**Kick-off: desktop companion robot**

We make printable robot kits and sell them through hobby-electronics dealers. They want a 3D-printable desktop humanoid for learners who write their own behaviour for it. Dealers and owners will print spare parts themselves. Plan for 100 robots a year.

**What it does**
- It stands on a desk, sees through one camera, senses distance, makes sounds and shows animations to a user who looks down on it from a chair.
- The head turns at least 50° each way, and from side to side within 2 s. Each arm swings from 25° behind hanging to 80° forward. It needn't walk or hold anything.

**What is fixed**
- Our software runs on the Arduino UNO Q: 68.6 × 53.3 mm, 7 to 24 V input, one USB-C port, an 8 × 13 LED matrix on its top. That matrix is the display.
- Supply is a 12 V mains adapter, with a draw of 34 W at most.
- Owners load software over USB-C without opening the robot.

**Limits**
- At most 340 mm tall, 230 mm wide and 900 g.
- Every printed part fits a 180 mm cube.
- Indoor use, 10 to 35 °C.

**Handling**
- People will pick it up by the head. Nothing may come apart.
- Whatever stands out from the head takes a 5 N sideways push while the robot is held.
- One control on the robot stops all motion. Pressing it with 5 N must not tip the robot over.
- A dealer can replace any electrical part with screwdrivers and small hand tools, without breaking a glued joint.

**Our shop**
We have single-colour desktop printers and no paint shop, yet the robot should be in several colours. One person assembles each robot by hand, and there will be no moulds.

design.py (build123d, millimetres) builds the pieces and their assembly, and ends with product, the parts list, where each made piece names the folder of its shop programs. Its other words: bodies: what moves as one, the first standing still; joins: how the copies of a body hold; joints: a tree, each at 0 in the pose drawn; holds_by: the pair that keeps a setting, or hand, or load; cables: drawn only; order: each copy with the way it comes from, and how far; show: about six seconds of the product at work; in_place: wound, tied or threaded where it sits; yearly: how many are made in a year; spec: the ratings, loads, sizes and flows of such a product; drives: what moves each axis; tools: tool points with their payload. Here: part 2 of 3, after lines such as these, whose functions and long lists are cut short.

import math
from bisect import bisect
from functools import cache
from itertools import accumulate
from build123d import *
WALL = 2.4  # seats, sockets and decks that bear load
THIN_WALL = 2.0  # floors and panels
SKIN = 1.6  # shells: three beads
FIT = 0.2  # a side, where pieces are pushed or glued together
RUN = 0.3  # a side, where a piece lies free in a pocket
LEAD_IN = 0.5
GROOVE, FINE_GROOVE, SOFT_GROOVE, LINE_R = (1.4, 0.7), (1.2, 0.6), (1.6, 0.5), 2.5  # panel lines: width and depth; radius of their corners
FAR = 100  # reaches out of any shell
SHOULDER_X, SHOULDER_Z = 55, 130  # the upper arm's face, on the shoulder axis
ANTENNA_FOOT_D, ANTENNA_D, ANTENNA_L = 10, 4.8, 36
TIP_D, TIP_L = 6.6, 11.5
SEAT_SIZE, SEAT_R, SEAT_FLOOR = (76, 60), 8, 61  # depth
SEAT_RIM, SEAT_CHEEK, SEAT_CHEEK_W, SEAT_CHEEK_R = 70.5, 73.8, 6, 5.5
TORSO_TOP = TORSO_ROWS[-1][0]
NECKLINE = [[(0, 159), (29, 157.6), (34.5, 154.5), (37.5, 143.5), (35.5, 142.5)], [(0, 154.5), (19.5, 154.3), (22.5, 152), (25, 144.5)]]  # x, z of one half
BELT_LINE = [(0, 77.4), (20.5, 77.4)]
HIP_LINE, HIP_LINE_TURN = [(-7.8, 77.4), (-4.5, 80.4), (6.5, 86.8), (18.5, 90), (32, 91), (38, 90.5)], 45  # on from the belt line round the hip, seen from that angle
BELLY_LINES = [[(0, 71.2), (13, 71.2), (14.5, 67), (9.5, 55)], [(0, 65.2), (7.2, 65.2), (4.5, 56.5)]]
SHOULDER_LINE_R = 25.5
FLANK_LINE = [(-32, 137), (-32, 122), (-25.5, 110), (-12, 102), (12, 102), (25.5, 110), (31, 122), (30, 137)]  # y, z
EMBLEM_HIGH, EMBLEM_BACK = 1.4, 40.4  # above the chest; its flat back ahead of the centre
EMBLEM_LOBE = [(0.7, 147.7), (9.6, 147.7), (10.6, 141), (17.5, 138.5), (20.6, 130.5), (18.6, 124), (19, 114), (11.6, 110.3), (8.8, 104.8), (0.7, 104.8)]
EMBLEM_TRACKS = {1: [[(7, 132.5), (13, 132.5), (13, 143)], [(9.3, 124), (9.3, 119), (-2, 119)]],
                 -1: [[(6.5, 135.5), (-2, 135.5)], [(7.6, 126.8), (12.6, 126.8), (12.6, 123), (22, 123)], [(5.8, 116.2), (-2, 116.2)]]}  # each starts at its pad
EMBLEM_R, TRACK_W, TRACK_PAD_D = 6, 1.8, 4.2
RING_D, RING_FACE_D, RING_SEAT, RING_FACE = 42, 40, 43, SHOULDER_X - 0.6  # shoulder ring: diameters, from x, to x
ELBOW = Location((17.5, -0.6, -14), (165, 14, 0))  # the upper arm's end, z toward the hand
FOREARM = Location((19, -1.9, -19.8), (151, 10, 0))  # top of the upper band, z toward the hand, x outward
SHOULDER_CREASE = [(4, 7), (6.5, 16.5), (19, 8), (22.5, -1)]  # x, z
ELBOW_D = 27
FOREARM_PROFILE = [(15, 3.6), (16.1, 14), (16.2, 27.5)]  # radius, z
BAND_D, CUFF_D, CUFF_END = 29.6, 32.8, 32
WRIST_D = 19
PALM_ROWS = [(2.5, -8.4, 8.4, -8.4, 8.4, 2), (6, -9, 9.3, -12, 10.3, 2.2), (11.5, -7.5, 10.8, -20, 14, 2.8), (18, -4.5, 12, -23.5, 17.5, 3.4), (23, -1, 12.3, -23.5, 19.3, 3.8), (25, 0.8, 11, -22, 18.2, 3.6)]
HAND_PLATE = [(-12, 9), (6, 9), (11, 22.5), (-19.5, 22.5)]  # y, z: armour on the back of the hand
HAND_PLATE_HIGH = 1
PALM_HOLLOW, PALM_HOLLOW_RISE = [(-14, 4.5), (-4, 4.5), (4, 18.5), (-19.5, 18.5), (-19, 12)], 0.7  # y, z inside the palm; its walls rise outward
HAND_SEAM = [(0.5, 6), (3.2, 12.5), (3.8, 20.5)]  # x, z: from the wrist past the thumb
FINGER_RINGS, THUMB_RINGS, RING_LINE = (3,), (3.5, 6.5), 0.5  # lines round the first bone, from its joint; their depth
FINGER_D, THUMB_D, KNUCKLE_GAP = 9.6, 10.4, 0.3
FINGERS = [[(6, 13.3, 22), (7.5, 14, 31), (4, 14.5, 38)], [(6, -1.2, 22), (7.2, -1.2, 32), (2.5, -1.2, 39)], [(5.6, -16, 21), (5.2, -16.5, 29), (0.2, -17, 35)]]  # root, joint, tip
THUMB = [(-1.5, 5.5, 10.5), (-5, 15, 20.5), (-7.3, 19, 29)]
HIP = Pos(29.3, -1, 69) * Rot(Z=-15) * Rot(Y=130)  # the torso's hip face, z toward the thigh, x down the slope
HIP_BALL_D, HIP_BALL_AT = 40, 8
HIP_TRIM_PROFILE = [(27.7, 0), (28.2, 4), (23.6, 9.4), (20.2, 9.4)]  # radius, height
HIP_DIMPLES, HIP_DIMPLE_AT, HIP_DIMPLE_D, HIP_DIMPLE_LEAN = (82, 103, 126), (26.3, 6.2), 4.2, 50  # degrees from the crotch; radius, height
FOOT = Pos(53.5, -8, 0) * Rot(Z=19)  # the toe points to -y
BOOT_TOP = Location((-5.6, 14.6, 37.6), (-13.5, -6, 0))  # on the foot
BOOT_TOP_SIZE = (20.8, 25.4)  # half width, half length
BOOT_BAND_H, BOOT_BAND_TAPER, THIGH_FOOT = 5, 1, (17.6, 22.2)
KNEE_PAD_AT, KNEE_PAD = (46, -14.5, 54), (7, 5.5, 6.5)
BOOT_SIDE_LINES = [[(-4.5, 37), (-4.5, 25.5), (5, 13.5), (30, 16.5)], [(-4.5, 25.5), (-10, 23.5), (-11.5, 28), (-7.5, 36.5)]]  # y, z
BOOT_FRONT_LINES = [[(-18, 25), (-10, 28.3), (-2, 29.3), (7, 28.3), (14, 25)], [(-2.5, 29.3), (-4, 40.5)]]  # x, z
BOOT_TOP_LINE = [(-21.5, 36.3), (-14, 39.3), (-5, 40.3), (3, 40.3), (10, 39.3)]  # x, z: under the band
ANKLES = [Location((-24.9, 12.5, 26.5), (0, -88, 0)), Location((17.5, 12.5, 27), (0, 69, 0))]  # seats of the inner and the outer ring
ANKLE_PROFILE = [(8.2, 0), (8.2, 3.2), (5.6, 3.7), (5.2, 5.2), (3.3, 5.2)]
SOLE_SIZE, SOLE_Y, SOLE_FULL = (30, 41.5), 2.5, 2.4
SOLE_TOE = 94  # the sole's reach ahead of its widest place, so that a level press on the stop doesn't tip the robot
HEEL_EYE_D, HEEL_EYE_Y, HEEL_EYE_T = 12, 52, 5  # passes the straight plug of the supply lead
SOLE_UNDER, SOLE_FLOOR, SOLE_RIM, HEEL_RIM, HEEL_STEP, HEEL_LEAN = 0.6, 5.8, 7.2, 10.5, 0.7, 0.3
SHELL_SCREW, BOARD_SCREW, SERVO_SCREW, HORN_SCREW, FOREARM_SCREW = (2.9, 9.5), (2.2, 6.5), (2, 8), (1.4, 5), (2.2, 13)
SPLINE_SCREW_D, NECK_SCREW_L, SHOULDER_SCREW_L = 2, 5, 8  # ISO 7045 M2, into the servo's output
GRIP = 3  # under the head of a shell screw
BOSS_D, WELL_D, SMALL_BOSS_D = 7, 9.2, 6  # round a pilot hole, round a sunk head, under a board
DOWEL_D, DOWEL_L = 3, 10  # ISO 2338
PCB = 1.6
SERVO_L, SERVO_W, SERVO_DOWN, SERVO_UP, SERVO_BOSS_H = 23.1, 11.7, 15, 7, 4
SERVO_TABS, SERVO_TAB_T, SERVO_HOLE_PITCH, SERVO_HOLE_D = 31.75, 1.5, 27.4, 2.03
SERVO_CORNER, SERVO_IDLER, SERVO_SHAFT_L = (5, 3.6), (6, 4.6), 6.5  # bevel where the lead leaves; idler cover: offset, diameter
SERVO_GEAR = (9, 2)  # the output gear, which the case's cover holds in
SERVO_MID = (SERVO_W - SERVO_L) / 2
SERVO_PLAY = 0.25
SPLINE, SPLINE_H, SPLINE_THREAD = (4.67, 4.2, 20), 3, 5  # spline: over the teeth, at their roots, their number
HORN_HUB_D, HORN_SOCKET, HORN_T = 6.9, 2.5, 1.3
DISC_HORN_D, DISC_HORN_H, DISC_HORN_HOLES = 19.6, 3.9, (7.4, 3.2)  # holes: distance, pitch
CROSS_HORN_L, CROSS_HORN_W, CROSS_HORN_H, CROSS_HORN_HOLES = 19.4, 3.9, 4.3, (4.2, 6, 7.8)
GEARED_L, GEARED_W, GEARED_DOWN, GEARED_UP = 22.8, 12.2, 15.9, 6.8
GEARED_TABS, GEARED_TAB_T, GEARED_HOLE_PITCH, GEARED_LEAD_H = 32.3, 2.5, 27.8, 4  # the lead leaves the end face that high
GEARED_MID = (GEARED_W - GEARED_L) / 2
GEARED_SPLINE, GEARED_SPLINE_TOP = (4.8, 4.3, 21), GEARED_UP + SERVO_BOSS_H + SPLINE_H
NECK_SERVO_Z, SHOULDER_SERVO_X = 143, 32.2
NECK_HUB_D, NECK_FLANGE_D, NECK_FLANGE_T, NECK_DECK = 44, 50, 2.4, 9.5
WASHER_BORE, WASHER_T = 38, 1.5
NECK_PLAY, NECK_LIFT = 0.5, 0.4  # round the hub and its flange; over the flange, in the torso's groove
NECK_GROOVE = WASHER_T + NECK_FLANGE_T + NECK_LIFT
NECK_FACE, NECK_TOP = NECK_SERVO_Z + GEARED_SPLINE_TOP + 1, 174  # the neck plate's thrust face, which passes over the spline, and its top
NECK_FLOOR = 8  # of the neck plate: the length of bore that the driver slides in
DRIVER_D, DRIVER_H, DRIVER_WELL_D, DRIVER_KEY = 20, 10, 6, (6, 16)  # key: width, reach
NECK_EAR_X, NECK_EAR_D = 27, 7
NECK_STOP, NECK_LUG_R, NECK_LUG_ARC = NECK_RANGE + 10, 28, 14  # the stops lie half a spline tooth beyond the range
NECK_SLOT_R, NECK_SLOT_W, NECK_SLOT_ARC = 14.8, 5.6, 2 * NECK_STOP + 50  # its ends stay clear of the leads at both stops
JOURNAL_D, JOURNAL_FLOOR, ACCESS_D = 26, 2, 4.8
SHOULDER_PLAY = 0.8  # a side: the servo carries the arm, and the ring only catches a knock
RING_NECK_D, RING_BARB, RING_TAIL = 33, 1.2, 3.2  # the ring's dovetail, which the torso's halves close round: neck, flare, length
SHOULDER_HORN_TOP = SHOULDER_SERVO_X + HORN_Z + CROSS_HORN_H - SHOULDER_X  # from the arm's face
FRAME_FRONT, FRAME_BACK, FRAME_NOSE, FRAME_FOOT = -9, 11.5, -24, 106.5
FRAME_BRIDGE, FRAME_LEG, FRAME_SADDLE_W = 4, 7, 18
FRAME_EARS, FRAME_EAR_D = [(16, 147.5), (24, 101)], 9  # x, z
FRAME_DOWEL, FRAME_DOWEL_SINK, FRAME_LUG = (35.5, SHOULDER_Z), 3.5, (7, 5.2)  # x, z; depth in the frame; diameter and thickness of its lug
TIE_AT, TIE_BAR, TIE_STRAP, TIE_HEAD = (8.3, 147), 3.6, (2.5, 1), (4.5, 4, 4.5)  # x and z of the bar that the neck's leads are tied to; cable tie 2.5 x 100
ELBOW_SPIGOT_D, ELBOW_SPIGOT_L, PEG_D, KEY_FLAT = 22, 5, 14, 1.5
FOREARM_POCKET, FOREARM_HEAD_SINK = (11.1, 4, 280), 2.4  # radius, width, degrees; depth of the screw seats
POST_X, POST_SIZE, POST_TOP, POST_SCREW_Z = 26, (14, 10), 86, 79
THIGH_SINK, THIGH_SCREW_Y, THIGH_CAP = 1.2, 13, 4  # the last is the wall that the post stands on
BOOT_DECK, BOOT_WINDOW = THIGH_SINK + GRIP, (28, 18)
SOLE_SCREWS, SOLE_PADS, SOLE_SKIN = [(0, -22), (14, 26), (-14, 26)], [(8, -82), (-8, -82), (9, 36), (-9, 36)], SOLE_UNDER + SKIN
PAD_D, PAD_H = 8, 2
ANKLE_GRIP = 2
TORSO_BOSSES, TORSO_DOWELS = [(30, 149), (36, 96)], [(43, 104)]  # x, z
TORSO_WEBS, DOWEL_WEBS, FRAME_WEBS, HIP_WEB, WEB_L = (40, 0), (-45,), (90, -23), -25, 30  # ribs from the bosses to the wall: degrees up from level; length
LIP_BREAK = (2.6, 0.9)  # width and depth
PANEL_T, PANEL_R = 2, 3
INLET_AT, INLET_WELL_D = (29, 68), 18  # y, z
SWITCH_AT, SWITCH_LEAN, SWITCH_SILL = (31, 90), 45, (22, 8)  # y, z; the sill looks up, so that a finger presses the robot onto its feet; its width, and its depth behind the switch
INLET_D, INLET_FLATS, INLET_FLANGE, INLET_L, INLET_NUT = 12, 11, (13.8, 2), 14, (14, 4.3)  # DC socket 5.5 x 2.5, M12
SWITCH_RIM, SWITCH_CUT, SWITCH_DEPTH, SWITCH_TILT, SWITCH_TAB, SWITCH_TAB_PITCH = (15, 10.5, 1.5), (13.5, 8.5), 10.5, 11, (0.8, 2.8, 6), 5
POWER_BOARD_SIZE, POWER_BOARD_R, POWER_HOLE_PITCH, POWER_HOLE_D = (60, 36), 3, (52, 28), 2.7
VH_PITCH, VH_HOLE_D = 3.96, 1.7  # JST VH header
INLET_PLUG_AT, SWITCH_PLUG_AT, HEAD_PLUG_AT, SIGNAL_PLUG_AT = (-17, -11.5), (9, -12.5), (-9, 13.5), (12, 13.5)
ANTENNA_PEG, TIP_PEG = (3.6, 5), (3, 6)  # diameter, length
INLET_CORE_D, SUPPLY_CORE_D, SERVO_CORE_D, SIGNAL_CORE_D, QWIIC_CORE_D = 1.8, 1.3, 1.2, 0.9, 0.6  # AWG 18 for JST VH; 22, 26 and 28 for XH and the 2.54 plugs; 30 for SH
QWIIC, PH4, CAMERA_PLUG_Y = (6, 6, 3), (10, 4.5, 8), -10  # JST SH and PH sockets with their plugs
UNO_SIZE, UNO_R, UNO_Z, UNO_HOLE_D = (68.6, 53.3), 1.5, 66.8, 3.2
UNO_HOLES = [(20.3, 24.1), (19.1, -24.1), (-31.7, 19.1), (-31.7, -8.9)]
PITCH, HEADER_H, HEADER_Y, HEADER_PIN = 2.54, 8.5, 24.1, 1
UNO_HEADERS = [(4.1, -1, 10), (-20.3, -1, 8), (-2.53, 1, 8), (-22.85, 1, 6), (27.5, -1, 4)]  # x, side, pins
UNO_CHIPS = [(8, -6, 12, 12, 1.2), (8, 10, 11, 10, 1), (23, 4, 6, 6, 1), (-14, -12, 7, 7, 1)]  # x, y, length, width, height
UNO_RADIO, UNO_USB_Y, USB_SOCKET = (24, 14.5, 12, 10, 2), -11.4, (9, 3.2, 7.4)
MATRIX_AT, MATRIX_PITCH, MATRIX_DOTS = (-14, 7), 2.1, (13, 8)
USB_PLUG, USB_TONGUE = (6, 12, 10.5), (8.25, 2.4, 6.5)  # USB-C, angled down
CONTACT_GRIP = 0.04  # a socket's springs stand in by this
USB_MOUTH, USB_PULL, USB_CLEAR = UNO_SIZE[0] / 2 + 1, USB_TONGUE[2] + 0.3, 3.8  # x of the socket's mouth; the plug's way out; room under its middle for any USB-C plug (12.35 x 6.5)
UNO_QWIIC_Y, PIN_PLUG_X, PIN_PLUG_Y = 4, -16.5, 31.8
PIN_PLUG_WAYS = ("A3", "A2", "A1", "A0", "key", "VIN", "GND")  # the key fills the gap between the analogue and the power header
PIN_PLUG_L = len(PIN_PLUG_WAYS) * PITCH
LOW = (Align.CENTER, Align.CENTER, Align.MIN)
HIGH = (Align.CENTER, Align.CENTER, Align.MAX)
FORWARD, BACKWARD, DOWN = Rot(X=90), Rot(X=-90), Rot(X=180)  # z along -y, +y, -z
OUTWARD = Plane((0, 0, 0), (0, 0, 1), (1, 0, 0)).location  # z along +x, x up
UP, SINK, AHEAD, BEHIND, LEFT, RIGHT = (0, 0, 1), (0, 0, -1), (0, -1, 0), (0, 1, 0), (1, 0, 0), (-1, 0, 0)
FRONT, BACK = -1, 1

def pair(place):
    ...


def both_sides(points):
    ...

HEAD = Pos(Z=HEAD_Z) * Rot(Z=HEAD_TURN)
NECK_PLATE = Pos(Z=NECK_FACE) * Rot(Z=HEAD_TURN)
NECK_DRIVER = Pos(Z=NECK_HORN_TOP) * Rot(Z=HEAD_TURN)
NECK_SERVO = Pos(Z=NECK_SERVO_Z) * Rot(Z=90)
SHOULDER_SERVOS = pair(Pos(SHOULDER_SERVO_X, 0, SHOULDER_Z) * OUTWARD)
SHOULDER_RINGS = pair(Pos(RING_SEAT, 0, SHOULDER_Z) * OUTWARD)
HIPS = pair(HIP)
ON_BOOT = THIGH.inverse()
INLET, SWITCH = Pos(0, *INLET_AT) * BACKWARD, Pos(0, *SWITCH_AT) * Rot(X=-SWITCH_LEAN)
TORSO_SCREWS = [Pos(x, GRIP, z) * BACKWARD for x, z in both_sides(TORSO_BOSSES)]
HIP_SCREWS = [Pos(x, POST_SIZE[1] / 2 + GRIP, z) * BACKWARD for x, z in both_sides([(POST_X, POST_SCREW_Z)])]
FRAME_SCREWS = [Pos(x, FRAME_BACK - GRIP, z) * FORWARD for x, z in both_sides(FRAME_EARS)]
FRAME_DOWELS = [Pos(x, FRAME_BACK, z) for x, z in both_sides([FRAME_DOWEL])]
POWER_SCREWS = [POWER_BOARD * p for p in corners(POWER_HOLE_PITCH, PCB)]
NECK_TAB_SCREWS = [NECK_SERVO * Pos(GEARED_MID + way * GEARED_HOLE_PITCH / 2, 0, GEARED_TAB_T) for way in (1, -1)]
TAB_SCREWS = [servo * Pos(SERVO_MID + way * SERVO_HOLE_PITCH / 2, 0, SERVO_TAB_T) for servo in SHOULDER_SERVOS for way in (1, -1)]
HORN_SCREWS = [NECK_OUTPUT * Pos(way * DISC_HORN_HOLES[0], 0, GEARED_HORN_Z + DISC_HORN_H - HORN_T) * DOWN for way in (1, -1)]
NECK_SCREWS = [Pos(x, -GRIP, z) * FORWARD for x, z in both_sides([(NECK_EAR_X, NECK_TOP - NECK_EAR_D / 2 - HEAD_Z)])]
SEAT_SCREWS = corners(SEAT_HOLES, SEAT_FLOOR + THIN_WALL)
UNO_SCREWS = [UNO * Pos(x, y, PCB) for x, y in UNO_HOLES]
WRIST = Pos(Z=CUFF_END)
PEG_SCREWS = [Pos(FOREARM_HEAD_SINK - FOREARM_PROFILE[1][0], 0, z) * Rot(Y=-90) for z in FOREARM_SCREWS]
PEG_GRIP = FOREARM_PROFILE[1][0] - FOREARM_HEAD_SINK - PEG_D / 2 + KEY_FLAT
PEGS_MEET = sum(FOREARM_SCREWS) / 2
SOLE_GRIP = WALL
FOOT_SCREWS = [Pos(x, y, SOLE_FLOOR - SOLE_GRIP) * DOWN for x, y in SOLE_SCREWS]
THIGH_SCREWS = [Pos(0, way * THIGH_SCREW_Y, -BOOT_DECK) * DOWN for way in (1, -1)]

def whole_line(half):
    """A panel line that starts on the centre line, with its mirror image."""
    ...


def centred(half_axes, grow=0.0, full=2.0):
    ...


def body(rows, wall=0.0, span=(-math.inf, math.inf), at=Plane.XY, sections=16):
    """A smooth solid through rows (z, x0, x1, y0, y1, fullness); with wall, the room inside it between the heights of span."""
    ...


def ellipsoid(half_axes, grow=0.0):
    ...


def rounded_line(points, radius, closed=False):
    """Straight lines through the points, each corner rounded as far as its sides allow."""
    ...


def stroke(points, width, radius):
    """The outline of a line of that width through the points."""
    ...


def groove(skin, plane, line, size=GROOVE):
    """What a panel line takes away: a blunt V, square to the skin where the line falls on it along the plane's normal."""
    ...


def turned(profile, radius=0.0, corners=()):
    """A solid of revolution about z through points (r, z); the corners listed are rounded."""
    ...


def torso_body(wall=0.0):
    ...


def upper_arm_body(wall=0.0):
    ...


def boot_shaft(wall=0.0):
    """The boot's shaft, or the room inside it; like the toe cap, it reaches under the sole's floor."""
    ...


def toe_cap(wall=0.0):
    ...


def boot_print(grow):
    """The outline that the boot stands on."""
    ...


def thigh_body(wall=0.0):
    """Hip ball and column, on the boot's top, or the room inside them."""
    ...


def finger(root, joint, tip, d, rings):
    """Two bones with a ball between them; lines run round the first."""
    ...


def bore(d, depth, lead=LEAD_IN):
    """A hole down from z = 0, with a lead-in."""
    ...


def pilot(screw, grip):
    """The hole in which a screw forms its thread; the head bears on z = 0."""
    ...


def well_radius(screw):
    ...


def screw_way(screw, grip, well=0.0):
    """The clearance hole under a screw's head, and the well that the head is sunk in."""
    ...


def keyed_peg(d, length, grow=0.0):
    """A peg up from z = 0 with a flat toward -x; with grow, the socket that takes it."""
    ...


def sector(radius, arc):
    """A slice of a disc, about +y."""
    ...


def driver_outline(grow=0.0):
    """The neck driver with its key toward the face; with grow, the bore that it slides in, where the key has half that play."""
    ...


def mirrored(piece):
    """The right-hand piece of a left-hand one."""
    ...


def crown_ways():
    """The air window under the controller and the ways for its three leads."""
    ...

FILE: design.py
def make_antenna():
    foot, stem, peg, top = ANTENNA_FOOT_D / 2, ANTENNA_D / 2, ANTENNA_PEG[0] / 2, TIP_PEG[0] / 2
    with BuildPart() as antenna:
        with BuildSketch(Plane.XZ):
            with BuildLine():
                Polyline((foot, 1.2), (foot, 0), (peg, 0), (peg, LEAD_IN - ANTENNA_PEG[1]), (peg - LEAD_IN, -ANTENNA_PEG[1]), (0, -ANTENNA_PEG[1]), (0, ANTENNA_L + TIP_PEG[1]),
                         (top - RUN, ANTENNA_L + TIP_PEG[1]), (top, ANTENNA_L + TIP_PEG[1] - RUN), (top, ANTENNA_L), (stem - FIT, ANTENNA_L), (stem + RUN, foot + 1))
                Spline((stem + RUN, foot + 1), ((stem + foot) / 2, 3.2), (foot, 1.2), tangents=[(0, -1), (0, -1)])
            make_face()
        revolve()
    return antenna.part


def make_antenna_tip():
    with BuildPart() as tip:
        add(turned([(0, 0), (TIP_D / 2 - FIT, 0), (TIP_D / 2, TIP_L), (0, TIP_L)], 0.42 * TIP_D, [2]))
        with Locations(DOWN):
            add(bore(TIP_PEG[0] + 2 * FIT, TIP_PEG[1] + LEAD_IN, RUN), mode=Mode.SUBTRACT)
    return tip.part


def make_board_seat():
    on_seat = Pos(Z=-SEAT_FLOOR)
    with BuildPart() as seat:
        with BuildSketch(Plane.XZ) as side:
            Rectangle(SEAT_SIZE[0] + 2 * FIT, SEAT_CHEEK - SEAT_FLOOR, align=(Align.CENTER, Align.MIN))
            fillet(side.vertices().group_by(Axis.Y)[-1], SEAT_CHEEK_R)
            with Locations((0, SEAT_RIM - SEAT_FLOOR)):
                Rectangle(SEAT_SIZE[0] - 2 * SEAT_CHEEK_W, FAR, align=(Align.CENTER, Align.MIN), mode=Mode.SUBTRACT)
        extrude(amount=FAR, both=True)
        with BuildSketch():
            RectangleRounded(*SEAT_SIZE, SEAT_R)
        extrude(amount=FAR, mode=Mode.INTERSECT)
        chamfer(seat.faces().sort_by(Axis.Z)[0].edges(), LEAD_IN)
        with BuildSketch(Plane.XY.offset(THIN_WALL)):
            RectangleRounded(*(v + 2 * RUN for v in UNO_SIZE), UNO_R + RUN)
        extrude(amount=FAR, mode=Mode.SUBTRACT)
        with Locations(*[(x, y, THIN_WALL) for x, y in UNO_HOLES]):
            Cylinder(SMALL_BOSS_D / 2 + RUN, UNO_Z - SEAT_FLOOR - THIN_WALL, align=LOW)
        with Locations(*[on_seat * p for p in UNO_SCREWS]):
            add(pilot(BOARD_SCREW, PCB), mode=Mode.SUBTRACT)
        with Locations(*[on_seat * p for p in SEAT_SCREWS]):
            add(screw_way(BOARD_SCREW, THIN_WALL), mode=Mode.SUBTRACT)
        with BuildSketch():
            add(crown_ways())
        extrude(amount=FAR, mode=Mode.SUBTRACT)
    return seat.part


def make_neck_plate():
    """The neck's hub: its flange runs in the torso's groove, the driver slides in its bore, and two ears take the head."""
    top, hub, flange = NECK_TOP - NECK_FACE, NECK_HUB_D / 2, NECK_FLANGE_D / 2
    with BuildPart() as plate:
        add(turned([(0, 0), (flange - LEAD_IN, 0), (flange, LEAD_IN), (flange, NECK_FLANGE_T - LEAD_IN), (flange - LEAD_IN, NECK_FLANGE_T), (hub, NECK_FLANGE_T), (hub, top), (0, top)]))
        with BuildSketch():  # stop lug
            add(sector(NECK_LUG_R, NECK_LUG_ARC))
        extrude(amount=NECK_FLANGE_T)
        with BuildSketch(Plane.XZ):  # the ears' backs are the home mark: straight ahead, they lie over the torso's seam
            SlotCenterPoint((0, top - NECK_EAR_D / 2), (NECK_EAR_X, top - NECK_EAR_D / 2), NECK_EAR_D)
        extrude(amount=GRIP)
        with Locations((0, 0, top)):
            add(bore(NECK_HUB_D - 2 * WALL, top - NECK_FLOOR), mode=Mode.SUBTRACT)
        with BuildSketch():
            add(driver_outline(FIT))
        extrude(amount=FAR, mode=Mode.SUBTRACT)
        chamfer(plate.faces().filter_by(Plane.XY).sort_by_distance((0, 0, NECK_FLOOR))[0].inner_wires()[0].edges(), LEAD_IN)
        with BuildSketch():  # the leads stand still in this slot while the head turns
            SlotArc(Edge.make_circle(NECK_SLOT_R, start_angle=90 - NECK_SLOT_ARC / 2, end_angle=90 + NECK_SLOT_ARC / 2), NECK_SLOT_W)
        extrude(amount=FAR, mode=Mode.SUBTRACT)
        with Locations(*[NECK_PLATE.inverse() * HEAD * p for p in NECK_SCREWS]):
            add(screw_way(SHELL_SCREW, GRIP), mode=Mode.SUBTRACT)
    return plate.part


def make_neck_driver():
    """Sits on the disc horn and turns the neck plate by its key; it is free to slide there, so no weight or lift reaches the servo."""
    with BuildPart() as driver:
        with BuildSketch():
            add(driver_outline())
        extrude(amount=DRIVER_H)
        chamfer(driver.faces().sort_by(Axis.Z)[0].edges(), LEAD_IN)
        with Locations((0, 0, DRIVER_H)):
            add(bore(DRIVER_WELL_D, DRIVER_H), mode=Mode.SUBTRACT)
        with Locations(*[NECK_DRIVER.inverse() * p for p in HORN_SCREWS]):
            add(pilot(HORN_SCREW, HORN_T), mode=Mode.SUBTRACT)
    return driver.part


def make_thrust_washer():
    with BuildPart() as washer:
        with BuildSketch():
            Circle(NECK_FLANGE_D / 2 + NECK_PLAY - RUN)
            Circle(WASHER_BORE / 2, mode=Mode.SUBTRACT)
        extrude(amount=WASHER_T)
    return washer.part


# ================================================================ torso
def emblem_lobe(side, grow=0.0, play=0.0):
    """One lobe of the brain on the chest, with the tracks cut out of it; its recess is larger by grow at the outline and by play at the tracks."""
    outline = rounded_line([(side * x, z) for x, z in EMBLEM_LOBE], EMBLEM_R, closed=True)
    with BuildSketch() as lobe:
        face = Face(outline.offset_2d(grow) if grow else outline)
        add(face if face.normal_at().Z > 0 else -face)
        for track in EMBLEM_TRACKS[side]:
            add(stroke([(side * x, z) for x, z in track], TRACK_W - 2 * play, 1.1), mode=Mode.SUBTRACT)
            with Locations((side * track[0][0], track[0][1])):
                Circle(TRACK_PAD_D / 2 - play, mode=Mode.SUBTRACT)
    return lobe.sketch


def emblem(side):
    with BuildPart() as lobe:
        with BuildSketch(Plane.XZ.offset(EMBLEM_BACK)):
            add(emblem_lobe(side))
        extrude(amount=FAR)
        with Locations((0, -EMBLEM_HIGH, 0)):
            add(torso_body(), mode=Mode.INTERSECT)
    return lobe.part


def make_emblem_left():
    return emblem(1)


def make_emblem_right():
    return emblem(-1)


def webs(bosses, angles, d):
    """Bosses on both sides of the torso, each drawn out into a rib that meets the wall squarely."""
    with BuildSketch() as ribs:
        for at, angle in zip(bosses, angles):
            SlotCenterPoint(Vector(at) + Vector(WEB_L / 2, 0).rotate(Axis.Z, angle), at, d)
        mirror(about=Plane.YZ)
    return ribs.sketch


def torso_half(side, lines, bosses, lips=()):
    """Half of the torso: the grooved skin less the room, in which the bosses stand, with the seats for neck, shoulders and hips."""
    keep, seat, neck = Keep.TOP if side == FRONT else Keep.BOTTOM, RING_D / 2 + FIT, RING_NECK_D / 2 + FIT
    with BuildPart() as room:
        add(torso_body(SKIN))
        split(bisect_by=Plane.XZ.offset(side), keep=keep)
        split(bisect_by=Plane.XY.offset(TORSO_TOP - NECK_DECK), keep=Keep.BOTTOM)
        for hip in HIPS:
            split(bisect_by=Plane(hip).offset(-THIN_WALL), keep=Keep.BOTTOM)
        with Locations(*[p * Pos(Z=-WALL) for p in SHOULDER_RINGS]):
            Cone(seat + THIN_WALL, seat + THIN_WALL + WELL_D, WELL_D, align=LOW, mode=Mode.SUBTRACT)
        with Locations(*[(x, 0, POST_TOP + LEAD_IN + SKIN) for x in (POST_X, -POST_X)]):  # sockets for the thighs
            Box(POST_SIZE[0] + 2 * (FIT + THIN_WALL), POST_SIZE[1] + 2 * GRIP, FAR, align=HIGH, mode=Mode.SUBTRACT)
        with BuildSketch(Plane.XZ):
            add(webs(TORSO_BOSSES, TORSO_WEBS, WELL_D if side == BACK else BOSS_D))
            add(webs(TORSO_DOWELS, DOWEL_WEBS, BOSS_D))
        extrude(amount=FAR, both=True, mode=Mode.SUBTRACT)
        add(bosses, mode=Mode.SUBTRACT)
    round_shoulder = [Pos(Y=SHOULDER_Z) * Edge.make_circle(r, start_angle=-10 - 90 * side, end_angle=190 - 90 * side) for r in (seat, SHOULDER_LINE_R)]
    flank = [groove(torso_body(), Plane.YZ, line, SOFT_GROOVE) for line in (*round_shoulder, rounded_line(FLANK_LINE, FAR))]
    flank.append(groove(torso_body(), Plane.XZ.rotated((0, 0, HIP_LINE_TURN)), rounded_line(HIP_LINE, FAR), SOFT_GROOVE))
    facing = Plane.XZ if side == FRONT else Plane.XZ.rotated((0, 0, 180))
    grooves = [*flank, *(cut.mirror(Plane.YZ) for cut in flank), *(groove(torso_body(), facing, rounded_line(whole_line(line), LINE_R), SOFT_GROOVE) for line in lines),
               *(groove(torso_body(), facing, lip, LIP_BREAK) for lip in lips)]
    with BuildPart() as half:
        add(torso_body())
        split(bisect_by=Plane.XZ, keep=keep)
        for hip in HIPS:
            split(bisect_by=Plane(hip), keep=Keep.BOTTOM)
        for cut in grooves:
            add(cut, mode=Mode.SUBTRACT)
        add(room.part, mode=Mode.SUBTRACT)
        with Locations((0, 0, NECK_FACE - WASHER_T)):  # groove for the washer and the neck plate's flange, with a lip over it
            Cylinder(NECK_FLANGE_D / 2 + NECK_PLAY, NECK_GROOVE, align=LOW, mode=Mode.SUBTRACT)
            Cylinder(NECK_HUB_D / 2 + NECK_PLAY, FAR, align=LOW, mode=Mode.SUBTRACT)
            Cylinder(WASHER_BORE / 2, NECK_DECK, mode=Mode.SUBTRACT)
        with Locations(*SHOULDER_RINGS):  # seat of a shoulder ring, and the bore that closes round its dovetail
            Cylinder(seat, FAR, align=LOW, mode=Mode.SUBTRACT)
            add(turned([(0, 0), (neck, 0), (neck, RING_BARB - WALL), (neck + RING_BARB, -WALL), (neck + RING_BARB, -RING_TAIL - RUN), (0, -RING_TAIL - RUN)]), mode=Mode.SUBTRACT)
        with Locations(*[(x, -FIT, POST_TOP + LEAD_IN) for x in (POST_X, -POST_X)]):
            Box(*(v + 2 * FIT for v in POST_SIZE), FAR, align=HIGH, mode=Mode.SUBTRACT)
        a, b = (Plane(HIP).intersect(Axis((POST_X + POST_SIZE[0] / 2 + FIT, y, 0), UP)) for y in (-POST_SIZE[1] * 0.6, POST_SIZE[1] * 0.6))
        with Locations(*pair(Plane(a, z_dir=b - a).location)):  # lead-in on the sockets' sharp lip
            Cylinder(2 * LEAD_IN, (b - a).length, align=LOW, mode=Mode.SUBTRACT)
        with Locations(*TORSO_SCREWS):
            add(screw_way(SHELL_SCREW, GRIP, FAR) if side == BACK else pilot(SHELL_SCREW, GRIP), mode=Mode.SUBTRACT)
        with Locations(*[Pos(x, 0, z) * Rot(X=90 * side) for x, z in both_sides(TORSO_DOWELS)]):
            add(bore(DOWEL_D + FIT, DOWEL_L / 2 + FIT), mode=Mode.SUBTRACT)
    return half.part


def make_torso_front():
    with BuildPart() as pad:
        with Locations(Pos(0, THIN_WALL - EMBLEM_BACK, SHOULDER_Z) * FORWARD):  # the chest is solid behind the emblem
            Box(FAR, FAR, FAR, align=LOW)
    with BuildPart() as front:
        add(torso_half(FRONT, [*NECKLINE, BELT_LINE, *BELLY_LINES], pad.part))
        with BuildSketch(Plane.XZ.offset(EMBLEM_BACK)):  # the outline alone locates a lobe; tracks and pads stand free in it
            add([emblem_lobe(side, FIT, RUN) for side in (1, -1)])
        extrude(amount=FAR, mode=Mode.SUBTRACT)
    return front.part


def make_torso_back():
    def notch(grow=0.0):
        """The switch's sill, which runs out through the skin."""
        with BuildSketch() as sill:
            with Locations((0, -SWITCH_SILL[1] - grow)):
                RectangleRounded(SWITCH_SILL[0] + 2 * grow, FAR, PANEL_R + grow, align=(Align.CENTER, Align.MIN))
        return sill.sketch

    # the screw wells leave the skin at a slant: their sharp lips are broken
    lips = [Pos(at) * Edge.make_circle(well_radius(SHELL_SCREW), start_angle=angle - 70, end_angle=angle + 70) for at, angle in zip([*TORSO_BOSSES, (POST_X, POST_SCREW_Z)], [*TORSO_WEBS, HIP_WEB])]
    with BuildPart() as bosses:
        with BuildSketch(Plane.XZ.offset(-FRAME_BACK)):
            add(webs(FRAME_EARS, FRAME_WEBS, BOSS_D))
            add(webs([FRAME_DOWEL], [0], FRAME_LUG[0]))
        with BuildSketch(Plane.XZ.offset(-POST_SIZE[1] / 2)):
            add(webs([(POST_X, POST_SCREW_Z)], [HIP_WEB], WELL_D))
        extrude(amount=FAR, dir=BEHIND)
        with Locations(*[p * Pos(Z=-PCB) for p in POWER_SCREWS]):
            Cylinder(SMALL_BOSS_D / 2, FAR, align=HIGH)
        with Locations(INLET * Pos(Z=-PANEL_T)):
            Cylinder(INLET_WELL_D / 2 + SKIN, FAR, align=LOW)
        with BuildSketch(Plane(SWITCH).offset(-PANEL_T)):
            add(notch(SKIN))
        extrude(amount=FAR)
    with BuildPart() as back:
        add(torso_half(BACK, NECKLINE[:1], bosses.part, [*lips, *(lip.mirror(Plane.YZ) for lip in lips)]))
        with BuildSketch(Plane.XY.offset(NECK_FACE - WASHER_T)):  # the neck plate's lug swings in this bay, whose ends are the stops
            add(sector(NECK_LUG_R + NECK_PLAY, 2 * NECK_STOP + NECK_LUG_ARC))
        extrude(amount=NECK_GROOVE, mode=Mode.SUBTRACT)
        with Locations(INLET):  # well for the inlet and notch for the switch
            Cylinder(INLET_WELL_D / 2, FAR, align=LOW, mode=Mode.SUBTRACT)
        with BuildSketch(Plane(SWITCH)):
            add(notch())
        extrude(amount=FAR, mode=Mode.SUBTRACT)
        with BuildSketch(Plane(INLET)):
            Circle(INLET_D / 2 + FIT)
            Rectangle(FAR, INLET_FLATS + 2 * FIT, mode=Mode.INTERSECT)
        extrude(amount=-PANEL_T, mode=Mode.SUBTRACT)
        with BuildSketch(Plane(SWITCH)):
            Rectangle(SWITCH_CUT[0] + FIT, SWITCH_CUT[1] + FIT)
        extrude(amount=-PANEL_T, mode=Mode.SUBTRACT)
        with Locations(*FRAME_SCREWS):
            add(pilot(SHELL_SCREW, GRIP), mode=Mode.SUBTRACT)
        with Locations(*[p * FORWARD for p in FRAME_DOWELS]):
            add(bore(DOWEL_D + FIT, DOWEL_L - FRAME_DOWEL_SINK + FIT), mode=Mode.SUBTRACT)
        with Locations(*POWER_SCREWS):
            add(pilot(BOARD_SCREW, PCB), mode=Mode.SUBTRACT)
        with Locations(*HIP_SCREWS):
            add(screw_way(SHELL_SCREW, GRIP, FAR), mode=Mode.SUBTRACT)
    return back.part

def make_servo_frame():
    """A bridge that carries the neck servo in its middle and a shoulder servo in each leg; origin on the neck servo's seat."""
    on_frame = Pos(Z=-NECK_SERVO_Z)
    with BuildPart() as frame:
        with BuildSketch(Plane.XZ.offset(-FRAME_BACK)) as arch:
            Rectangle(2 * SHOULDER_SERVO_X, NECK_SERVO_Z - FRAME_FOOT, align=(Align.CENTER, Align.MAX))
            with Locations((0, -FRAME_BRIDGE)):
                Rectangle(2 * (SHOULDER_SERVO_X - FRAME_LEG), FAR, align=(Align.CENTER, Align.MAX), mode=Mode.SUBTRACT)
            fillet(arch.vertices().group_by(Axis.Y)[1], THIN_WALL)
        extrude(amount=FRAME_BACK - FRAME_FRONT)
        with BuildSketch(Plane.XZ.offset(-FRAME_BACK)):
            Rectangle(FRAME_SADDLE_W, FRAME_LEG, align=(Align.CENTER, Align.MAX))
        extrude(amount=FRAME_BACK - FRAME_NOSE)
        with BuildSketch(Plane.XZ.offset(-FRAME_BACK)):
            for side in (1, -1):
                (x0, z0), (x1, z1) = FRAME_EARS
                SlotCenterPoint((side * x0, z0 - NECK_SERVO_Z - GRIP / 2), (side * x0, z0 - NECK_SERVO_Z), FRAME_EAR_D)
                SlotCenterPoint((side * (x1 + GRIP / 2), z1 - NECK_SERVO_Z + GRIP + 1), (side * x1, z1 - NECK_SERVO_Z), FRAME_EAR_D)
                inner, (width, thick) = TIE_AT[0] - TIE_BAR / 2, TIE_STRAP
                with Locations((side * (inner + x0) / 2, 0)):  # lug with an eye for a cable tie
                    Rectangle(x0 - inner, z0 + FRAME_EAR_D / 2 - NECK_SERVO_Z, align=(Align.CENTER, Align.MIN))
                with Locations((side * (inner + TIE_BAR + thick / 2 + RUN), TIE_AT[1] - NECK_SERVO_Z)):
                    Rectangle(thick + 2 * RUN, width + 2 * RUN, mode=Mode.SUBTRACT)
        extrude(amount=GRIP)
        with BuildSketch(Plane.XZ.offset(-FRAME_BACK)):  # lugs for the dowels, level with the shoulders
            for x, z in both_sides([FRAME_DOWEL]):
                SlotCenterPoint((math.copysign(SHOULDER_SERVO_X, x), z - NECK_SERVO_Z), (x, z - NECK_SERVO_Z), FRAME_LUG[0])
        extrude(amount=FRAME_LUG[1])
        with Locations(*[on_frame * p * BACKWARD for p in FRAME_DOWELS]):
            add(bore(DOWEL_D + FIT, FRAME_DOWEL_SINK + FIT), mode=Mode.SUBTRACT)
        with Locations(on_frame * NECK_SERVO * Pos(X=GEARED_MID)):  # the neck servo's lead passes this window beside the case
            Box(GEARED_L + SERVO_CORE_D, GEARED_W + 2 * SERVO_PLAY, GEARED_DOWN, align=HIGH, mode=Mode.SUBTRACT)
        with Locations(*[on_frame * p * Pos(Z=-GEARED_TAB_T) for p in NECK_TAB_SCREWS]):
            add(pilot(SERVO_SCREW, 0), mode=Mode.SUBTRACT)
        with Locations(*[on_frame * p * Pos(X=SERVO_MID) for p in SHOULDER_SERVOS]):
            Box(SERVO_L + 2 * SERVO_PLAY, SERVO_W + 2 * SERVO_PLAY, SERVO_DOWN, align=HIGH, mode=Mode.SUBTRACT)
        with Locations(*[on_frame * p for p in TAB_SCREWS]):
            add(pilot(SERVO_SCREW, SERVO_TAB_T), mode=Mode.SUBTRACT)
        with Locations(*[on_frame * p for p in FRAME_SCREWS]):
            add(screw_way(SHELL_SCREW, GRIP), mode=Mode.SUBTRACT)
    return frame.part


def make_shoulder_ring():
    r, high, neck = JOURNAL_D / 2 + SHOULDER_PLAY, RING_FACE - RING_SEAT, RING_NECK_D / 2
    dovetail = [(r, -RING_TAIL), (neck + RING_BARB, -RING_TAIL), (neck + RING_BARB, -WALL - FIT / 2), (neck, RING_BARB - WALL - FIT / 2), (neck, 0)]
    with BuildPart() as ring:
        add(turned([(RING_FACE_D / 2, high), (r + LEAD_IN, high), (r, high - LEAD_IN), *dovetail, (RING_D / 2 - LEAD_IN, 0), (RING_D / 2, LEAD_IN), (RING_D / 2, high / 2)], 1, [0]))
    return ring.part


def make_power_board():
    with BuildPart() as board:
        with BuildSketch():
            RectangleRounded(*POWER_BOARD_SIZE, POWER_BOARD_R)
            with GridLocations(*POWER_HOLE_PITCH, 2, 2):
                Circle(POWER_HOLE_D / 2, mode=Mode.SUBTRACT)
            with Locations(INLET_PLUG_AT):
                with GridLocations(VH_PITCH, 0, 2, 1):
                    Circle(VH_HOLE_D / 2, mode=Mode.SUBTRACT)
        extrude(amount=PCB)
    return board.part


# ================================================================ arms
@cache
def make_upper_arm_left():
    face = SHOULDER_HORN_TOP - HORN_T - FIT
    creases = [groove(upper_arm_body(), plane, rounded_line(line, LINE_R)) for plane, line in ((Plane.XZ, SHOULDER_CREASE), (Plane.ZX, [p[::-1] for p in SHOULDER_CREASE]))]
    with BuildPart() as room:
        add(upper_arm_body(SKIN))
        split(bisect_by=Plane(ELBOW).offset(-ELBOW_SPIGOT_L + 1), keep=Keep.BOTTOM)
        with Locations(OUTWARD):  # tube that leads screw and driver to the horn
            Cylinder(ACCESS_D / 2 + 1.2, FAR, mode=Mode.SUBTRACT)
    with BuildPart() as arm:
        add(upper_arm_body())
        add(creases, mode=Mode.SUBTRACT)
        split(bisect_by=Plane(ELBOW), keep=Keep.BOTTOM)
        add(room.part, mode=Mode.SUBTRACT)
        with Locations(OUTWARD):  # journal, which turns free in the shoulder ring
            add(turned([(0, face), (JOURNAL_D / 2 - LEAD_IN, face), (JOURNAL_D / 2, face + LEAD_IN), (JOURNAL_D / 2, 0), (0, 0)]))
        with BuildSketch(Plane.YZ.offset(face)):
            add(horn_cross(FIT))
        extrude(amount=HORN_T + FIT, mode=Mode.SUBTRACT)
        with Locations(OUTWARD * Pos(Z=SHOULDER_HORN_TOP + JOURNAL_FLOOR)):
            Cylinder(ACCESS_D / 2, FAR, align=LOW, mode=Mode.SUBTRACT)
            Cylinder(SPLINE_SCREW_D / 2 + FIT, JOURNAL_FLOOR, align=HIGH, mode=Mode.SUBTRACT)
        with Locations(ELBOW * DOWN):
            add(keyed_peg(ELBOW_SPIGOT_D, ELBOW_SPIGOT_L + LEAD_IN, FIT), mode=Mode.SUBTRACT)
    return arm.part


def make_upper_arm_right():
    return mirrored(make_upper_arm_left())


@cache
def make_elbow_left():
    forearm = ELBOW.inverse() * FOREARM
    with BuildPart() as elbow:
        with BuildSketch(Plane.XY, Plane(forearm)):
            Circle(ELBOW_D / 2)
        loft()
        with Locations(DOWN):
            add(keyed_peg(ELBOW_SPIGOT_D, ELBOW_SPIGOT_L))
        with Locations(forearm):
            add(keyed_peg(PEG_D, PEGS_MEET - FIT))
        with Locations(forearm * PEG_SCREWS[0]):
            add(pilot(FOREARM_SCREW, PEG_GRIP), mode=Mode.SUBTRACT)
    return elbow.part


def make_elbow_right():
    return mirrored(make_elbow_left())


def make_forearm():
    (_, top), (_, low) = FOREARM_PROFILE[0], FOREARM_PROFILE[-1]
    radius, width, arc = FOREARM_POCKET
    with BuildPart() as forearm:
        with BuildSketch(Plane.XZ):
            with BuildLine():
                ThreePointArc(*FOREARM_PROFILE)
                Polyline(FOREARM_PROFILE[-1], (0, low), (0, top), FOREARM_PROFILE[0])
            make_face()
        revolve()
        with Locations((0, 0, top), Pos(Z=low) * DOWN):
            add(keyed_peg(PEG_D, (low - top) / 2, FIT), mode=Mode.SUBTRACT)
        with BuildSketch():
            for start in (-arc / 2, arc / 16):
                SlotArc(Edge.make_circle(radius, start_angle=start, end_angle=start + arc * 7 / 16), width)
        extrude(amount=FAR, mode=Mode.SUBTRACT)
        with Locations(*PEG_SCREWS):
            add(screw_way(FOREARM_SCREW, PEG_GRIP, WELL_D), mode=Mode.SUBTRACT)
    return forearm.part


def arm_band(d, room, edge):
    """A ring on the forearm's end, which stands just clear of the elbow or the hand."""
    high = room - FIT
    with BuildPart() as band:
        add(turned([(0, 0), (d / 2, 0), (d / 2, high), (0, high)], edge, [2]))
        add(keyed_peg(PEG_D, high, FIT), mode=Mode.SUBTRACT)
    return band.part


def make_upper_band():
    return arm_band(BAND_D, FOREARM_PROFILE[0][1], 1)


def make_cuff():
    return arm_band(CUFF_D, CUFF_END - FOREARM_PROFILE[-1][1], 1.8)


@cache
def make_hand_left():
    palm = body(PALM_ROWS, sections=10)
    with BuildPart() as plate:
        with BuildSketch(Plane.YZ):
            add(Face(rounded_line(HAND_PLATE, 2, closed=True)))
        extrude(amount=FAR, dir=(1, 0, 0))
        with Locations((HAND_PLATE_HIGH, 0, 0)):
            add(palm, mode=Mode.INTERSECT)
    with BuildPart() as hollow:
        with BuildSketch(Plane.YZ.offset(WALL)):
            add(Face(rounded_line(PALM_HOLLOW, 2, closed=True)))
        extrude(amount=FAR, dir=(-1, 0, PALM_HOLLOW_RISE))
        with Locations((HAND_PLATE_HIGH, 0, 0)):
            add(palm, mode=Mode.SUBTRACT)
    with BuildPart() as hand:
        add(palm)
        add(hollow.part, mode=Mode.SUBTRACT)
        add(groove(palm, Plane.ZX, rounded_line([p[::-1] for p in HAND_SEAM], LINE_R), FINE_GROOVE), mode=Mode.SUBTRACT)
        add(plate.part)
        add(turned([(0, 0), (WRIST_D / 2, 0), (WRIST_D / 2, PALM_ROWS[0][0] + 1), (0, PALM_ROWS[0][0] + 1)], 1.2, [2]))
        for bones in FINGERS:
            add(finger(*bones, FINGER_D, FINGER_RINGS))
        add(finger(*THUMB, THUMB_D, THUMB_RINGS))
        with Locations(DOWN):
            add(keyed_peg(PEG_D, CUFF_END - PEGS_MEET - FIT))
        with Locations(WRIST.inverse() * PEG_SCREWS[1]):
            add(pilot(FOREARM_SCREW, PEG_GRIP), mode=Mode.SUBTRACT)
    return hand.part


def make_hand_right():
    return mirrored(make_hand_left())


# ================================================================ legs
def make_hip_trim():
    with BuildPart() as trim:
        add(turned([(HIP_TRIM_PROFILE[-1][0], 0), *HIP_TRIM_PROFILE], 2, [2, 3]))
        with Locations(*[Rot(Z=way * a) * Pos(HIP_DIMPLE_AT[0], 0, HIP_DIMPLE_AT[1]) * Rot(Y=HIP_DIMPLE_LEAN) for a in HIP_DIMPLES for way in (1, -1)]):
            add(turned([(0, -1), (HIP_DIMPLE_D / 2 - 1, -1), (HIP_DIMPLE_D / 2 + 1, 1), (0, 1)]), mode=Mode.SUBTRACT)
    return trim.part


@cache
def make_thigh_left():
    def trim_room(wall=0.0):
        r, high = HIP_BALL_D / 2 + FIT / 2 - wall, HIP_TRIM_PROFILE[2][1] + FIT + wall
        return ON_BOOT * HIP * turned([(r, 0), (FAR, 0), (FAR, high), (r, high)])

    with BuildPart() as room:
        add(thigh_body(SKIN))
        split(bisect_by=Plane(ON_BOOT * HIP).offset(THIGH_CAP))
        add(trim_room(WALL), mode=Mode.SUBTRACT)
        with BuildSketch(Plane.XY.offset(-THIGH_SINK - WALL)):  # two ribs that take the boot's screws
            for way in (1, -1):
                SlotCenterPoint((0, way * 2 * THIGH_SCREW_Y), (0, way * THIGH_SCREW_Y), BOSS_D)
        extrude(amount=SHELL_SCREW[1] + WALL, mode=Mode.SUBTRACT)
    with BuildPart() as post:
        with Locations(ON_BOOT * Pos(POST_X, 0, POST_TOP)):
            Box(*POST_SIZE, POST_TOP - HIP.position.Z + HIP_BALL_D / 2, align=HIGH)
        chamfer(post.faces().sort_by(Axis.Z)[-1].edges(), 2 * LEAD_IN)
        split(bisect_by=Plane(ON_BOOT * HIP), keep=Keep.BOTTOM)
    with BuildPart() as thigh:
        add(thigh_body())
        with Locations(ON_BOOT * Pos(KNEE_PAD_AT) * Rot(FOOT.orientation)):
            add(ellipsoid(KNEE_PAD))
        add(trim_room(), mode=Mode.SUBTRACT)
        add(room.part, mode=Mode.SUBTRACT)
        add(post.part)
        with Locations(*THIGH_SCREWS, ON_BOOT * HIP_SCREWS[0]):
            add(pilot(SHELL_SCREW, GRIP), mode=Mode.SUBTRACT)
    return thigh.part


def make_thigh_right():
    return mirrored(make_thigh_left())


def make_boot_band():
    rings = [(0, FIT), (BOOT_BAND_H - 1, FIT - BOOT_BAND_TAPER / 2), (BOOT_BAND_H, -BOOT_BAND_TAPER)]
    with BuildPart() as band:
        add(Solid.make_loft([Pos(Z=z) * centred(BOOT_TOP_SIZE, grow) for z, grow in rings], ruled=True))
        with BuildSketch():
            add(Face(centred(THIGH_FOOT, FIT)))
        extrude(amount=FAR, mode=Mode.SUBTRACT)
    return band.part


@cache
def make_boot_left():
    shaft = boot_shaft()
    with BuildPart() as room:
        add([boot_shaft(SKIN), toe_cap(SKIN)])
        split(bisect_by=Plane(BOOT_TOP).offset(-BOOT_DECK), keep=Keep.BOTTOM)
        with Locations(*SOLE_SCREWS):
            Cylinder(BOSS_D / 2, 2 * FAR, mode=Mode.SUBTRACT)
        with Locations(*ANKLES):
            Cylinder(ANKLE_PROFILE[0][0] + THIN_WALL, 2 * THIN_WALL, mode=Mode.SUBTRACT)
            Cylinder(BOSS_D / 2, SHELL_SCREW[1], align=HIGH, mode=Mode.SUBTRACT)
    with BuildPart() as boot:
        add(shaft)
        for side_line, front_line, size in zip(BOOT_SIDE_LINES, BOOT_FRONT_LINES, (SOFT_GROOVE, FINE_GROOVE)):
            for plane, line in ((Plane.YZ, side_line), (Plane.ZY, [p[::-1] for p in side_line]), (Plane.XZ, front_line)):
                add(groove(shaft, plane, rounded_line(line, LINE_R), size), mode=Mode.SUBTRACT)
        add(groove(shaft, Plane.XZ, rounded_line(BOOT_TOP_LINE, FAR), SOFT_GROOVE), mode=Mode.SUBTRACT)
        add(toe_cap())
        split(bisect_by=Plane.XY.offset(SOLE_FLOOR))
        add(room.part, mode=Mode.SUBTRACT)
        with BuildSketch(Plane(BOOT_TOP)):
            add(Face(centred(THIGH_FOOT, FIT)))
        extrude(amount=THIGH_SINK, both=True, mode=Mode.SUBTRACT)
        with BuildSketch(Plane(BOOT_TOP)):
            SlotOverall(*BOOT_WINDOW)
        extrude(amount=-2 * BOOT_DECK, mode=Mode.SUBTRACT)
        with Locations(*[BOOT_TOP * p for p in THIGH_SCREWS]):
            add(screw_way(SHELL_SCREW, GRIP), mode=Mode.SUBTRACT)
        with Locations(*ANKLES):
            Cylinder(ANKLE_PROFILE[0][0] + FIT, WELL_D, align=LOW, mode=Mode.SUBTRACT)
        with Locations(*[p * Pos(Z=ANKLE_GRIP) for p in ANKLES]):
            add(pilot(SHELL_SCREW, ANKLE_GRIP), mode=Mode.SUBTRACT)
        with Locations(*FOOT_SCREWS):
            add(pilot(SHELL_SCREW, SOLE_GRIP), mode=Mode.SUBTRACT)
    return boot.part


def make_boot_right():
    return mirrored(make_boot_left())


def make_ankle_ring():
    hole = SHELL_SCREW[0] / 2 + FIT
    return turned([(hole, 0), *ANKLE_PROFILE, (ANKLE_PROFILE[-1][0], ANKLE_GRIP), (hole, ANKLE_GRIP)], 0.8, [2, 4, 5])


def make_sole():
    def tread(grow, rim, length=SOLE_SIZE[1]):
        rings = [(SOLE_UNDER, grow - LEAD_IN), (SOLE_UNDER + LEAD_IN, grow), (rim - 2.5, grow), (rim - 1, grow - LEAD_IN), (rim, grow - 1.5)]
        return Solid.make_loft([Pos(0, SOLE_Y, z) * centred((SOLE_SIZE[0], length), g, SOLE_FULL) for z, g in rings], ruled=True)

    step, eye = Plane((0, SOLE_Y, SOLE_UNDER), z_dir=(0, 1, HEEL_LEAN)), HEEL_EYE_D / 2 + WALL
    with BuildPart() as heel:
        add(tread(HEEL_STEP, HEEL_RIM))
        split(bisect_by=step)
    with BuildPart() as sole:
        add(tread(0, SOLE_RIM, SOLE_TOE))
        split(bisect_by=step, keep=Keep.BOTTOM)
        add(heel.part)
        with BuildSketch(Plane.YZ):  # eye behind the heel, from which the supply lead runs off low
            with Locations((HEEL_EYE_Y + eye, SOLE_UNDER + eye)):
                Rectangle(2 * eye + THIN_WALL, eye, align=(Align.MAX, Align.MAX))
            with Locations((HEEL_EYE_Y, SOLE_UNDER + eye)):
                Circle(eye)
                Circle(HEEL_EYE_D / 2, mode=Mode.SUBTRACT)
        extrude(amount=HEEL_EYE_T / 2, both=True)
        with BuildSketch(Plane.XY.offset(SOLE_FLOOR)):
            add(boot_print(FIT))
        extrude(amount=FAR, mode=Mode.SUBTRACT)
        with BuildSketch(Plane.XY.offset(SOLE_SKIN)):
            add(boot_print(-WALL))
            with Locations(*SOLE_SCREWS):
                Circle(WELL_D / 2, mode=Mode.SUBTRACT)
            with Locations(*SOLE_PADS):
                Circle(PAD_D / 2 + SKIN, mode=Mode.SUBTRACT)
        extrude(amount=FAR, mode=Mode.SUBTRACT)
        with Locations(*FOOT_SCREWS):
            add(screw_way(SHELL_SCREW, SOLE_GRIP, WELL_D), mode=Mode.SUBTRACT)
        with Locations(*SOLE_PADS):
            Cylinder(PAD_D / 2 + FIT, PAD_H, align=LOW, mode=Mode.SUBTRACT)
    return sole.part


# ================================================================ bought pieces
def pan_screw(d, length, head_d, head_h, tip):
    with BuildPart() as screw:
        add(turned([(0, -length), (d / 2 - tip / 2, -length), (d / 2, tip - length), (d / 2, 0), (head_d / 2, 0), (head_d / 2, head_h), (0, head_h)], 0.55 * head_h, [5]))
        with BuildSketch(Plane.XY.offset(head_h)):
            Rectangle(0.55 * head_d, 0.13 * head_d)
            Rectangle(0.13 * head_d, 0.55 * head_d)
        extrude(amount=-0.6 * head_h, mode=Mode.SUBTRACT)
    return screw.part


def make_tapping_screw(d, length):
    return pan_screw(d, length, 1.9 * d, 0.83 * d, 0.8 * d)


def make_spline_screw(length):
    return pan_screw(SPLINE_SCREW_D, length, 2 * SPLINE_SCREW_D, 0.8 * SPLINE_SCREW_D, 0.12 * SPLINE_SCREW_D)


def make_dowel():
    with BuildPart() as dowel:
        Cylinder(DOWEL_D / 2, DOWEL_L, align=LOW)
        chamfer(dowel.edges().filter_by(GeomType.CIRCLE), DOWEL_D / 10)
    return dowel.part


def make_foot_pad():
    return turned([(0, 0), (PAD_D / 2, 0), (0.42 * PAD_D, -PAD_H), (0, -PAD_H)])


def make_cable_tie():
    """Drawn tight round its bar and the leads, with the tail cut off; origin on the bar's back."""
    width, thick = TIE_STRAP
    with BuildPart() as tie:
        with BuildSketch():
            with Locations((0, (SUPPLY_CORE_D - GRIP) / 2)):
                RectangleRounded(TIE_BAR + 2 * thick, GRIP + SUPPLY_CORE_D + 2 * thick, thick)
                Rectangle(TIE_BAR, GRIP + SUPPLY_CORE_D, mode=Mode.SUBTRACT)
        extrude(amount=width / 2, both=True)
        with Locations((0, SUPPLY_CORE_D + TIE_HEAD[1] / 2, 0)):
            Box(*TIE_HEAD)
    return tie.part


def servo_shell(side, width, tabs, tab_t, hole_pitch, spline):
    """A case of that side view (x, z), with its tabs, its gear covers and the room for its output."""
    xs, zs = zip(*side)
    with BuildPart() as case:
        with BuildSketch(Plane.XZ):
            Polygon(*side, align=None)
        extrude(amount=width / 2, both=True)
        with BuildSketch():
            with Locations(((min(xs) + max(xs)) / 2, 0)):
                Rectangle(tabs, width)
                with GridLocations(hole_pitch, 0, 2, 1):
                    Circle(SERVO_HOLE_D / 2, mode=Mode.SUBTRACT)
        extrude(amount=tab_t)
        with BuildSketch(Plane.XY.offset(max(zs))):
            Circle(width / 2 - 0.1)
            with Locations((-SERVO_IDLER[0], 0)):
                Circle(SERVO_IDLER[1] / 2)
        extrude(amount=SERVO_BOSS_H)
        with Locations((0, 0, max(zs) + SERVO_BOSS_H + SPLINE_H - SERVO_SHAFT_L - 0.05)):
            Cylinder(spline[0] / 2 + 0.05, SERVO_SHAFT_L, align=LOW, mode=Mode.SUBTRACT)
            Cylinder(SERVO_GEAR[0] / 2 + FIT, SERVO_GEAR[1] + 0.1, align=LOW, mode=Mode.SUBTRACT)
    return case.part


def make_servo_case():
    end = SERVO_W / 2
    side = [(end - SERVO_L, -SERVO_DOWN), (end - SERVO_CORNER[0], -SERVO_DOWN), (end, SERVO_CORNER[1] - SERVO_DOWN), (end, SERVO_UP), (end - SERVO_L, SERVO_UP)]
    return servo_shell(side, SERVO_W, SERVO_TABS, SERVO_TAB_T, SERVO_HOLE_PITCH, SPLINE)


def make_geared_servo_case():
    end = GEARED_W / 2
    side = [(end - GEARED_L, -GEARED_DOWN), (end, -GEARED_DOWN), (end, GEARED_UP), (end - GEARED_L, GEARED_UP)]
    return servo_shell(side, GEARED_W, GEARED_TABS, GEARED_TAB_T, GEARED_HOLE_PITCH, GEARED_SPLINE)


def spline_teeth(d, root_d, count):
    with BuildSketch() as teeth:
        Polygon(*[Vector((root_d if k % 2 else d) / 2, 0).rotate(Axis.Z, k * 180 / count) for k in range(2 * count)], align=None)
    return teeth.sketch


def make_servo_output(spline, top):
    with BuildPart() as output:
        with Locations((0, 0, top - SPLINE_H)):
            Cylinder(spline[0] / 2, SERVO_SHAFT_L - SPLINE_H, align=HIGH)
        with Locations((0, 0, top - SERVO_SHAFT_L)):
            Cylinder(SERVO_GEAR[0] / 2, SERVO_GEAR[1], align=LOW)
        with BuildSketch(Plane.XY.offset(top)):
            add(spline_teeth(*spline))
        extrude(amount=-SPLINE_H)
        with Locations((0, 0, top)):
            Cylinder(SPLINE_SCREW_D / 2, SPLINE_THREAD, align=HIGH, mode=Mode.SUBTRACT)
    return output.part


def horn_cross(grow=0.0):
    with BuildSketch() as cross:
        for turn in (0, 90):
            SlotOverall(CROSS_HORN_L + 2 * grow, CROSS_HORN_W + 2 * grow, rotation=turn)
        Circle(HORN_HUB_D / 2 + grow)
    return cross.sketch


def horn(outline, high, spline):
    with BuildPart() as part:
        Cylinder(HORN_HUB_D / 2, high, align=LOW)
        with BuildSketch(Plane.XY.offset(high)):
            add(outline)
        extrude(amount=-HORN_T)
        with BuildSketch():
            add(spline_teeth(*spline))
        extrude(amount=HORN_SOCKET, mode=Mode.SUBTRACT)
        Cylinder(SPLINE_SCREW_D / 2 + 0.1, FAR, mode=Mode.SUBTRACT)
    return part.part


def make_cross_horn():
    with BuildSketch() as outline:
        add(horn_cross())
        for r in CROSS_HORN_HOLES:
            with PolarLocations(r, 4):
                Circle(0.5, mode=Mode.SUBTRACT)
    return horn(outline.sketch, CROSS_HORN_H, SPLINE)


def make_disc_horn():
    with BuildSketch() as outline:
        Circle(DISC_HORN_D / 2)
        with PolarLocations(DISC_HORN_HOLES[0], 4):
            with GridLocations(0, DISC_HORN_HOLES[1], 1, 3):
                Circle(HORN_SCREW[0] / 2 + 0.05, mode=Mode.SUBTRACT)
    return horn(outline.sketch, DISC_HORN_H, GEARED_SPLINE)


def bare_board(size, holes, hole_d=2.4, radius=2.0):
    with BuildPart() as board:
        with BuildSketch():
            RectangleRounded(*size, radius)
            with Locations(*holes):
                Circle(hole_d / 2, mode=Mode.SUBTRACT)
        extrude(amount=PCB)
    return board.part


def make_controller_board():
    return bare_board(UNO_SIZE, UNO_HOLES, UNO_HOLE_D, UNO_R)


def make_controller_headers():
    """Socket strips, chips and the Qwiic socket."""
    with BuildPart() as parts:
        for x, side, pins in UNO_HEADERS:
            with Locations((x, side * HEADER_Y, PCB)):
                Box(pins * PITCH, PITCH, HEADER_H, align=LOW)
            with Locations((x, side * HEADER_Y, PCB + HEADER_H)):
                with GridLocations(PITCH, 0, pins, 1):
                    Box(HEADER_PIN - CONTACT_GRIP, HEADER_PIN, 2 * PITCH, align=HIGH, mode=Mode.SUBTRACT)
        for x, y, *size in (*UNO_CHIPS, (QWIIC[0] / 2 - UNO_SIZE[0] / 2 - 1.5, UNO_QWIIC_Y, *QWIIC)):
            with Locations((x, y, PCB)):
                Box(*size, align=LOW)
    return parts.part


def make_controller_metal():
    """USB-C socket and radio can."""
    with BuildPart() as metal:
        with BuildSketch(Plane.YZ.offset(USB_MOUTH)):
            with Locations((UNO_USB_Y, PCB + USB_SOCKET[1] / 2)):
                RectangleRounded(*USB_SOCKET[:2], 1.2)
                RectangleRounded(*(v - CONTACT_GRIP for v in USB_TONGUE[:2]), 1, mode=Mode.SUBTRACT)
        extrude(amount=-USB_SOCKET[2])
        with Locations((*UNO_RADIO[:2], PCB)):
            Box(*UNO_RADIO[2:], align=LOW)
    return metal.part


def make_controller_matrix():
    with BuildPart() as matrix:
        with Locations((*MATRIX_AT, PCB)):
            Box(*(n * MATRIX_PITCH for n in MATRIX_DOTS), 0.2, align=LOW)
            with GridLocations(MATRIX_PITCH, MATRIX_PITCH, *MATRIX_DOTS):
                Box(MATRIX_PITCH / 2, MATRIX_PITCH / 2, 0.7, align=LOW)
    return matrix.part


def make_usb_plug():
    """Origin on the socket's mouth."""
    with BuildPart() as plug:
        with Locations((USB_PLUG[0] / 2, 0, USB_SOCKET[1] / 2 + LEAD_IN)):
            Box(*USB_PLUG, align=HIGH)
        fillet(plug.edges().filter_by(Axis.Y).group_by(Axis.Z)[-1].sort_by(Axis.X)[-1], USB_PLUG[0] / 2)
        with BuildSketch(Plane.YZ):
            RectangleRounded(*USB_TONGUE[:2], 1)
        extrude(amount=-USB_TONGUE[2])
    return plug.part


def make_pin_plug():
    """Angled plug across the analogue and the power header; origin on their top."""
    reach = PIN_PLUG_Y - HEADER_Y
    with BuildPart() as plug:
        with Locations((0, reach / 2, 0)):
            Box(PIN_PLUG_L, reach + PITCH, PITCH, align=LOW)
        with Locations((0, reach, 0)):
            Box(PIN_PLUG_L, PITCH, HEADER_H, align=HIGH)
        for k, name in enumerate(PIN_PLUG_WAYS):
            side = PITCH - LEAD_IN if name == "key" else HEADER_PIN
            with Locations(((k + 0.5) * PITCH - PIN_PLUG_L / 2, 0, 0)):
                Box(side, side, 2 * PITCH - LEAD_IN, align=HIGH)
    return plug.part
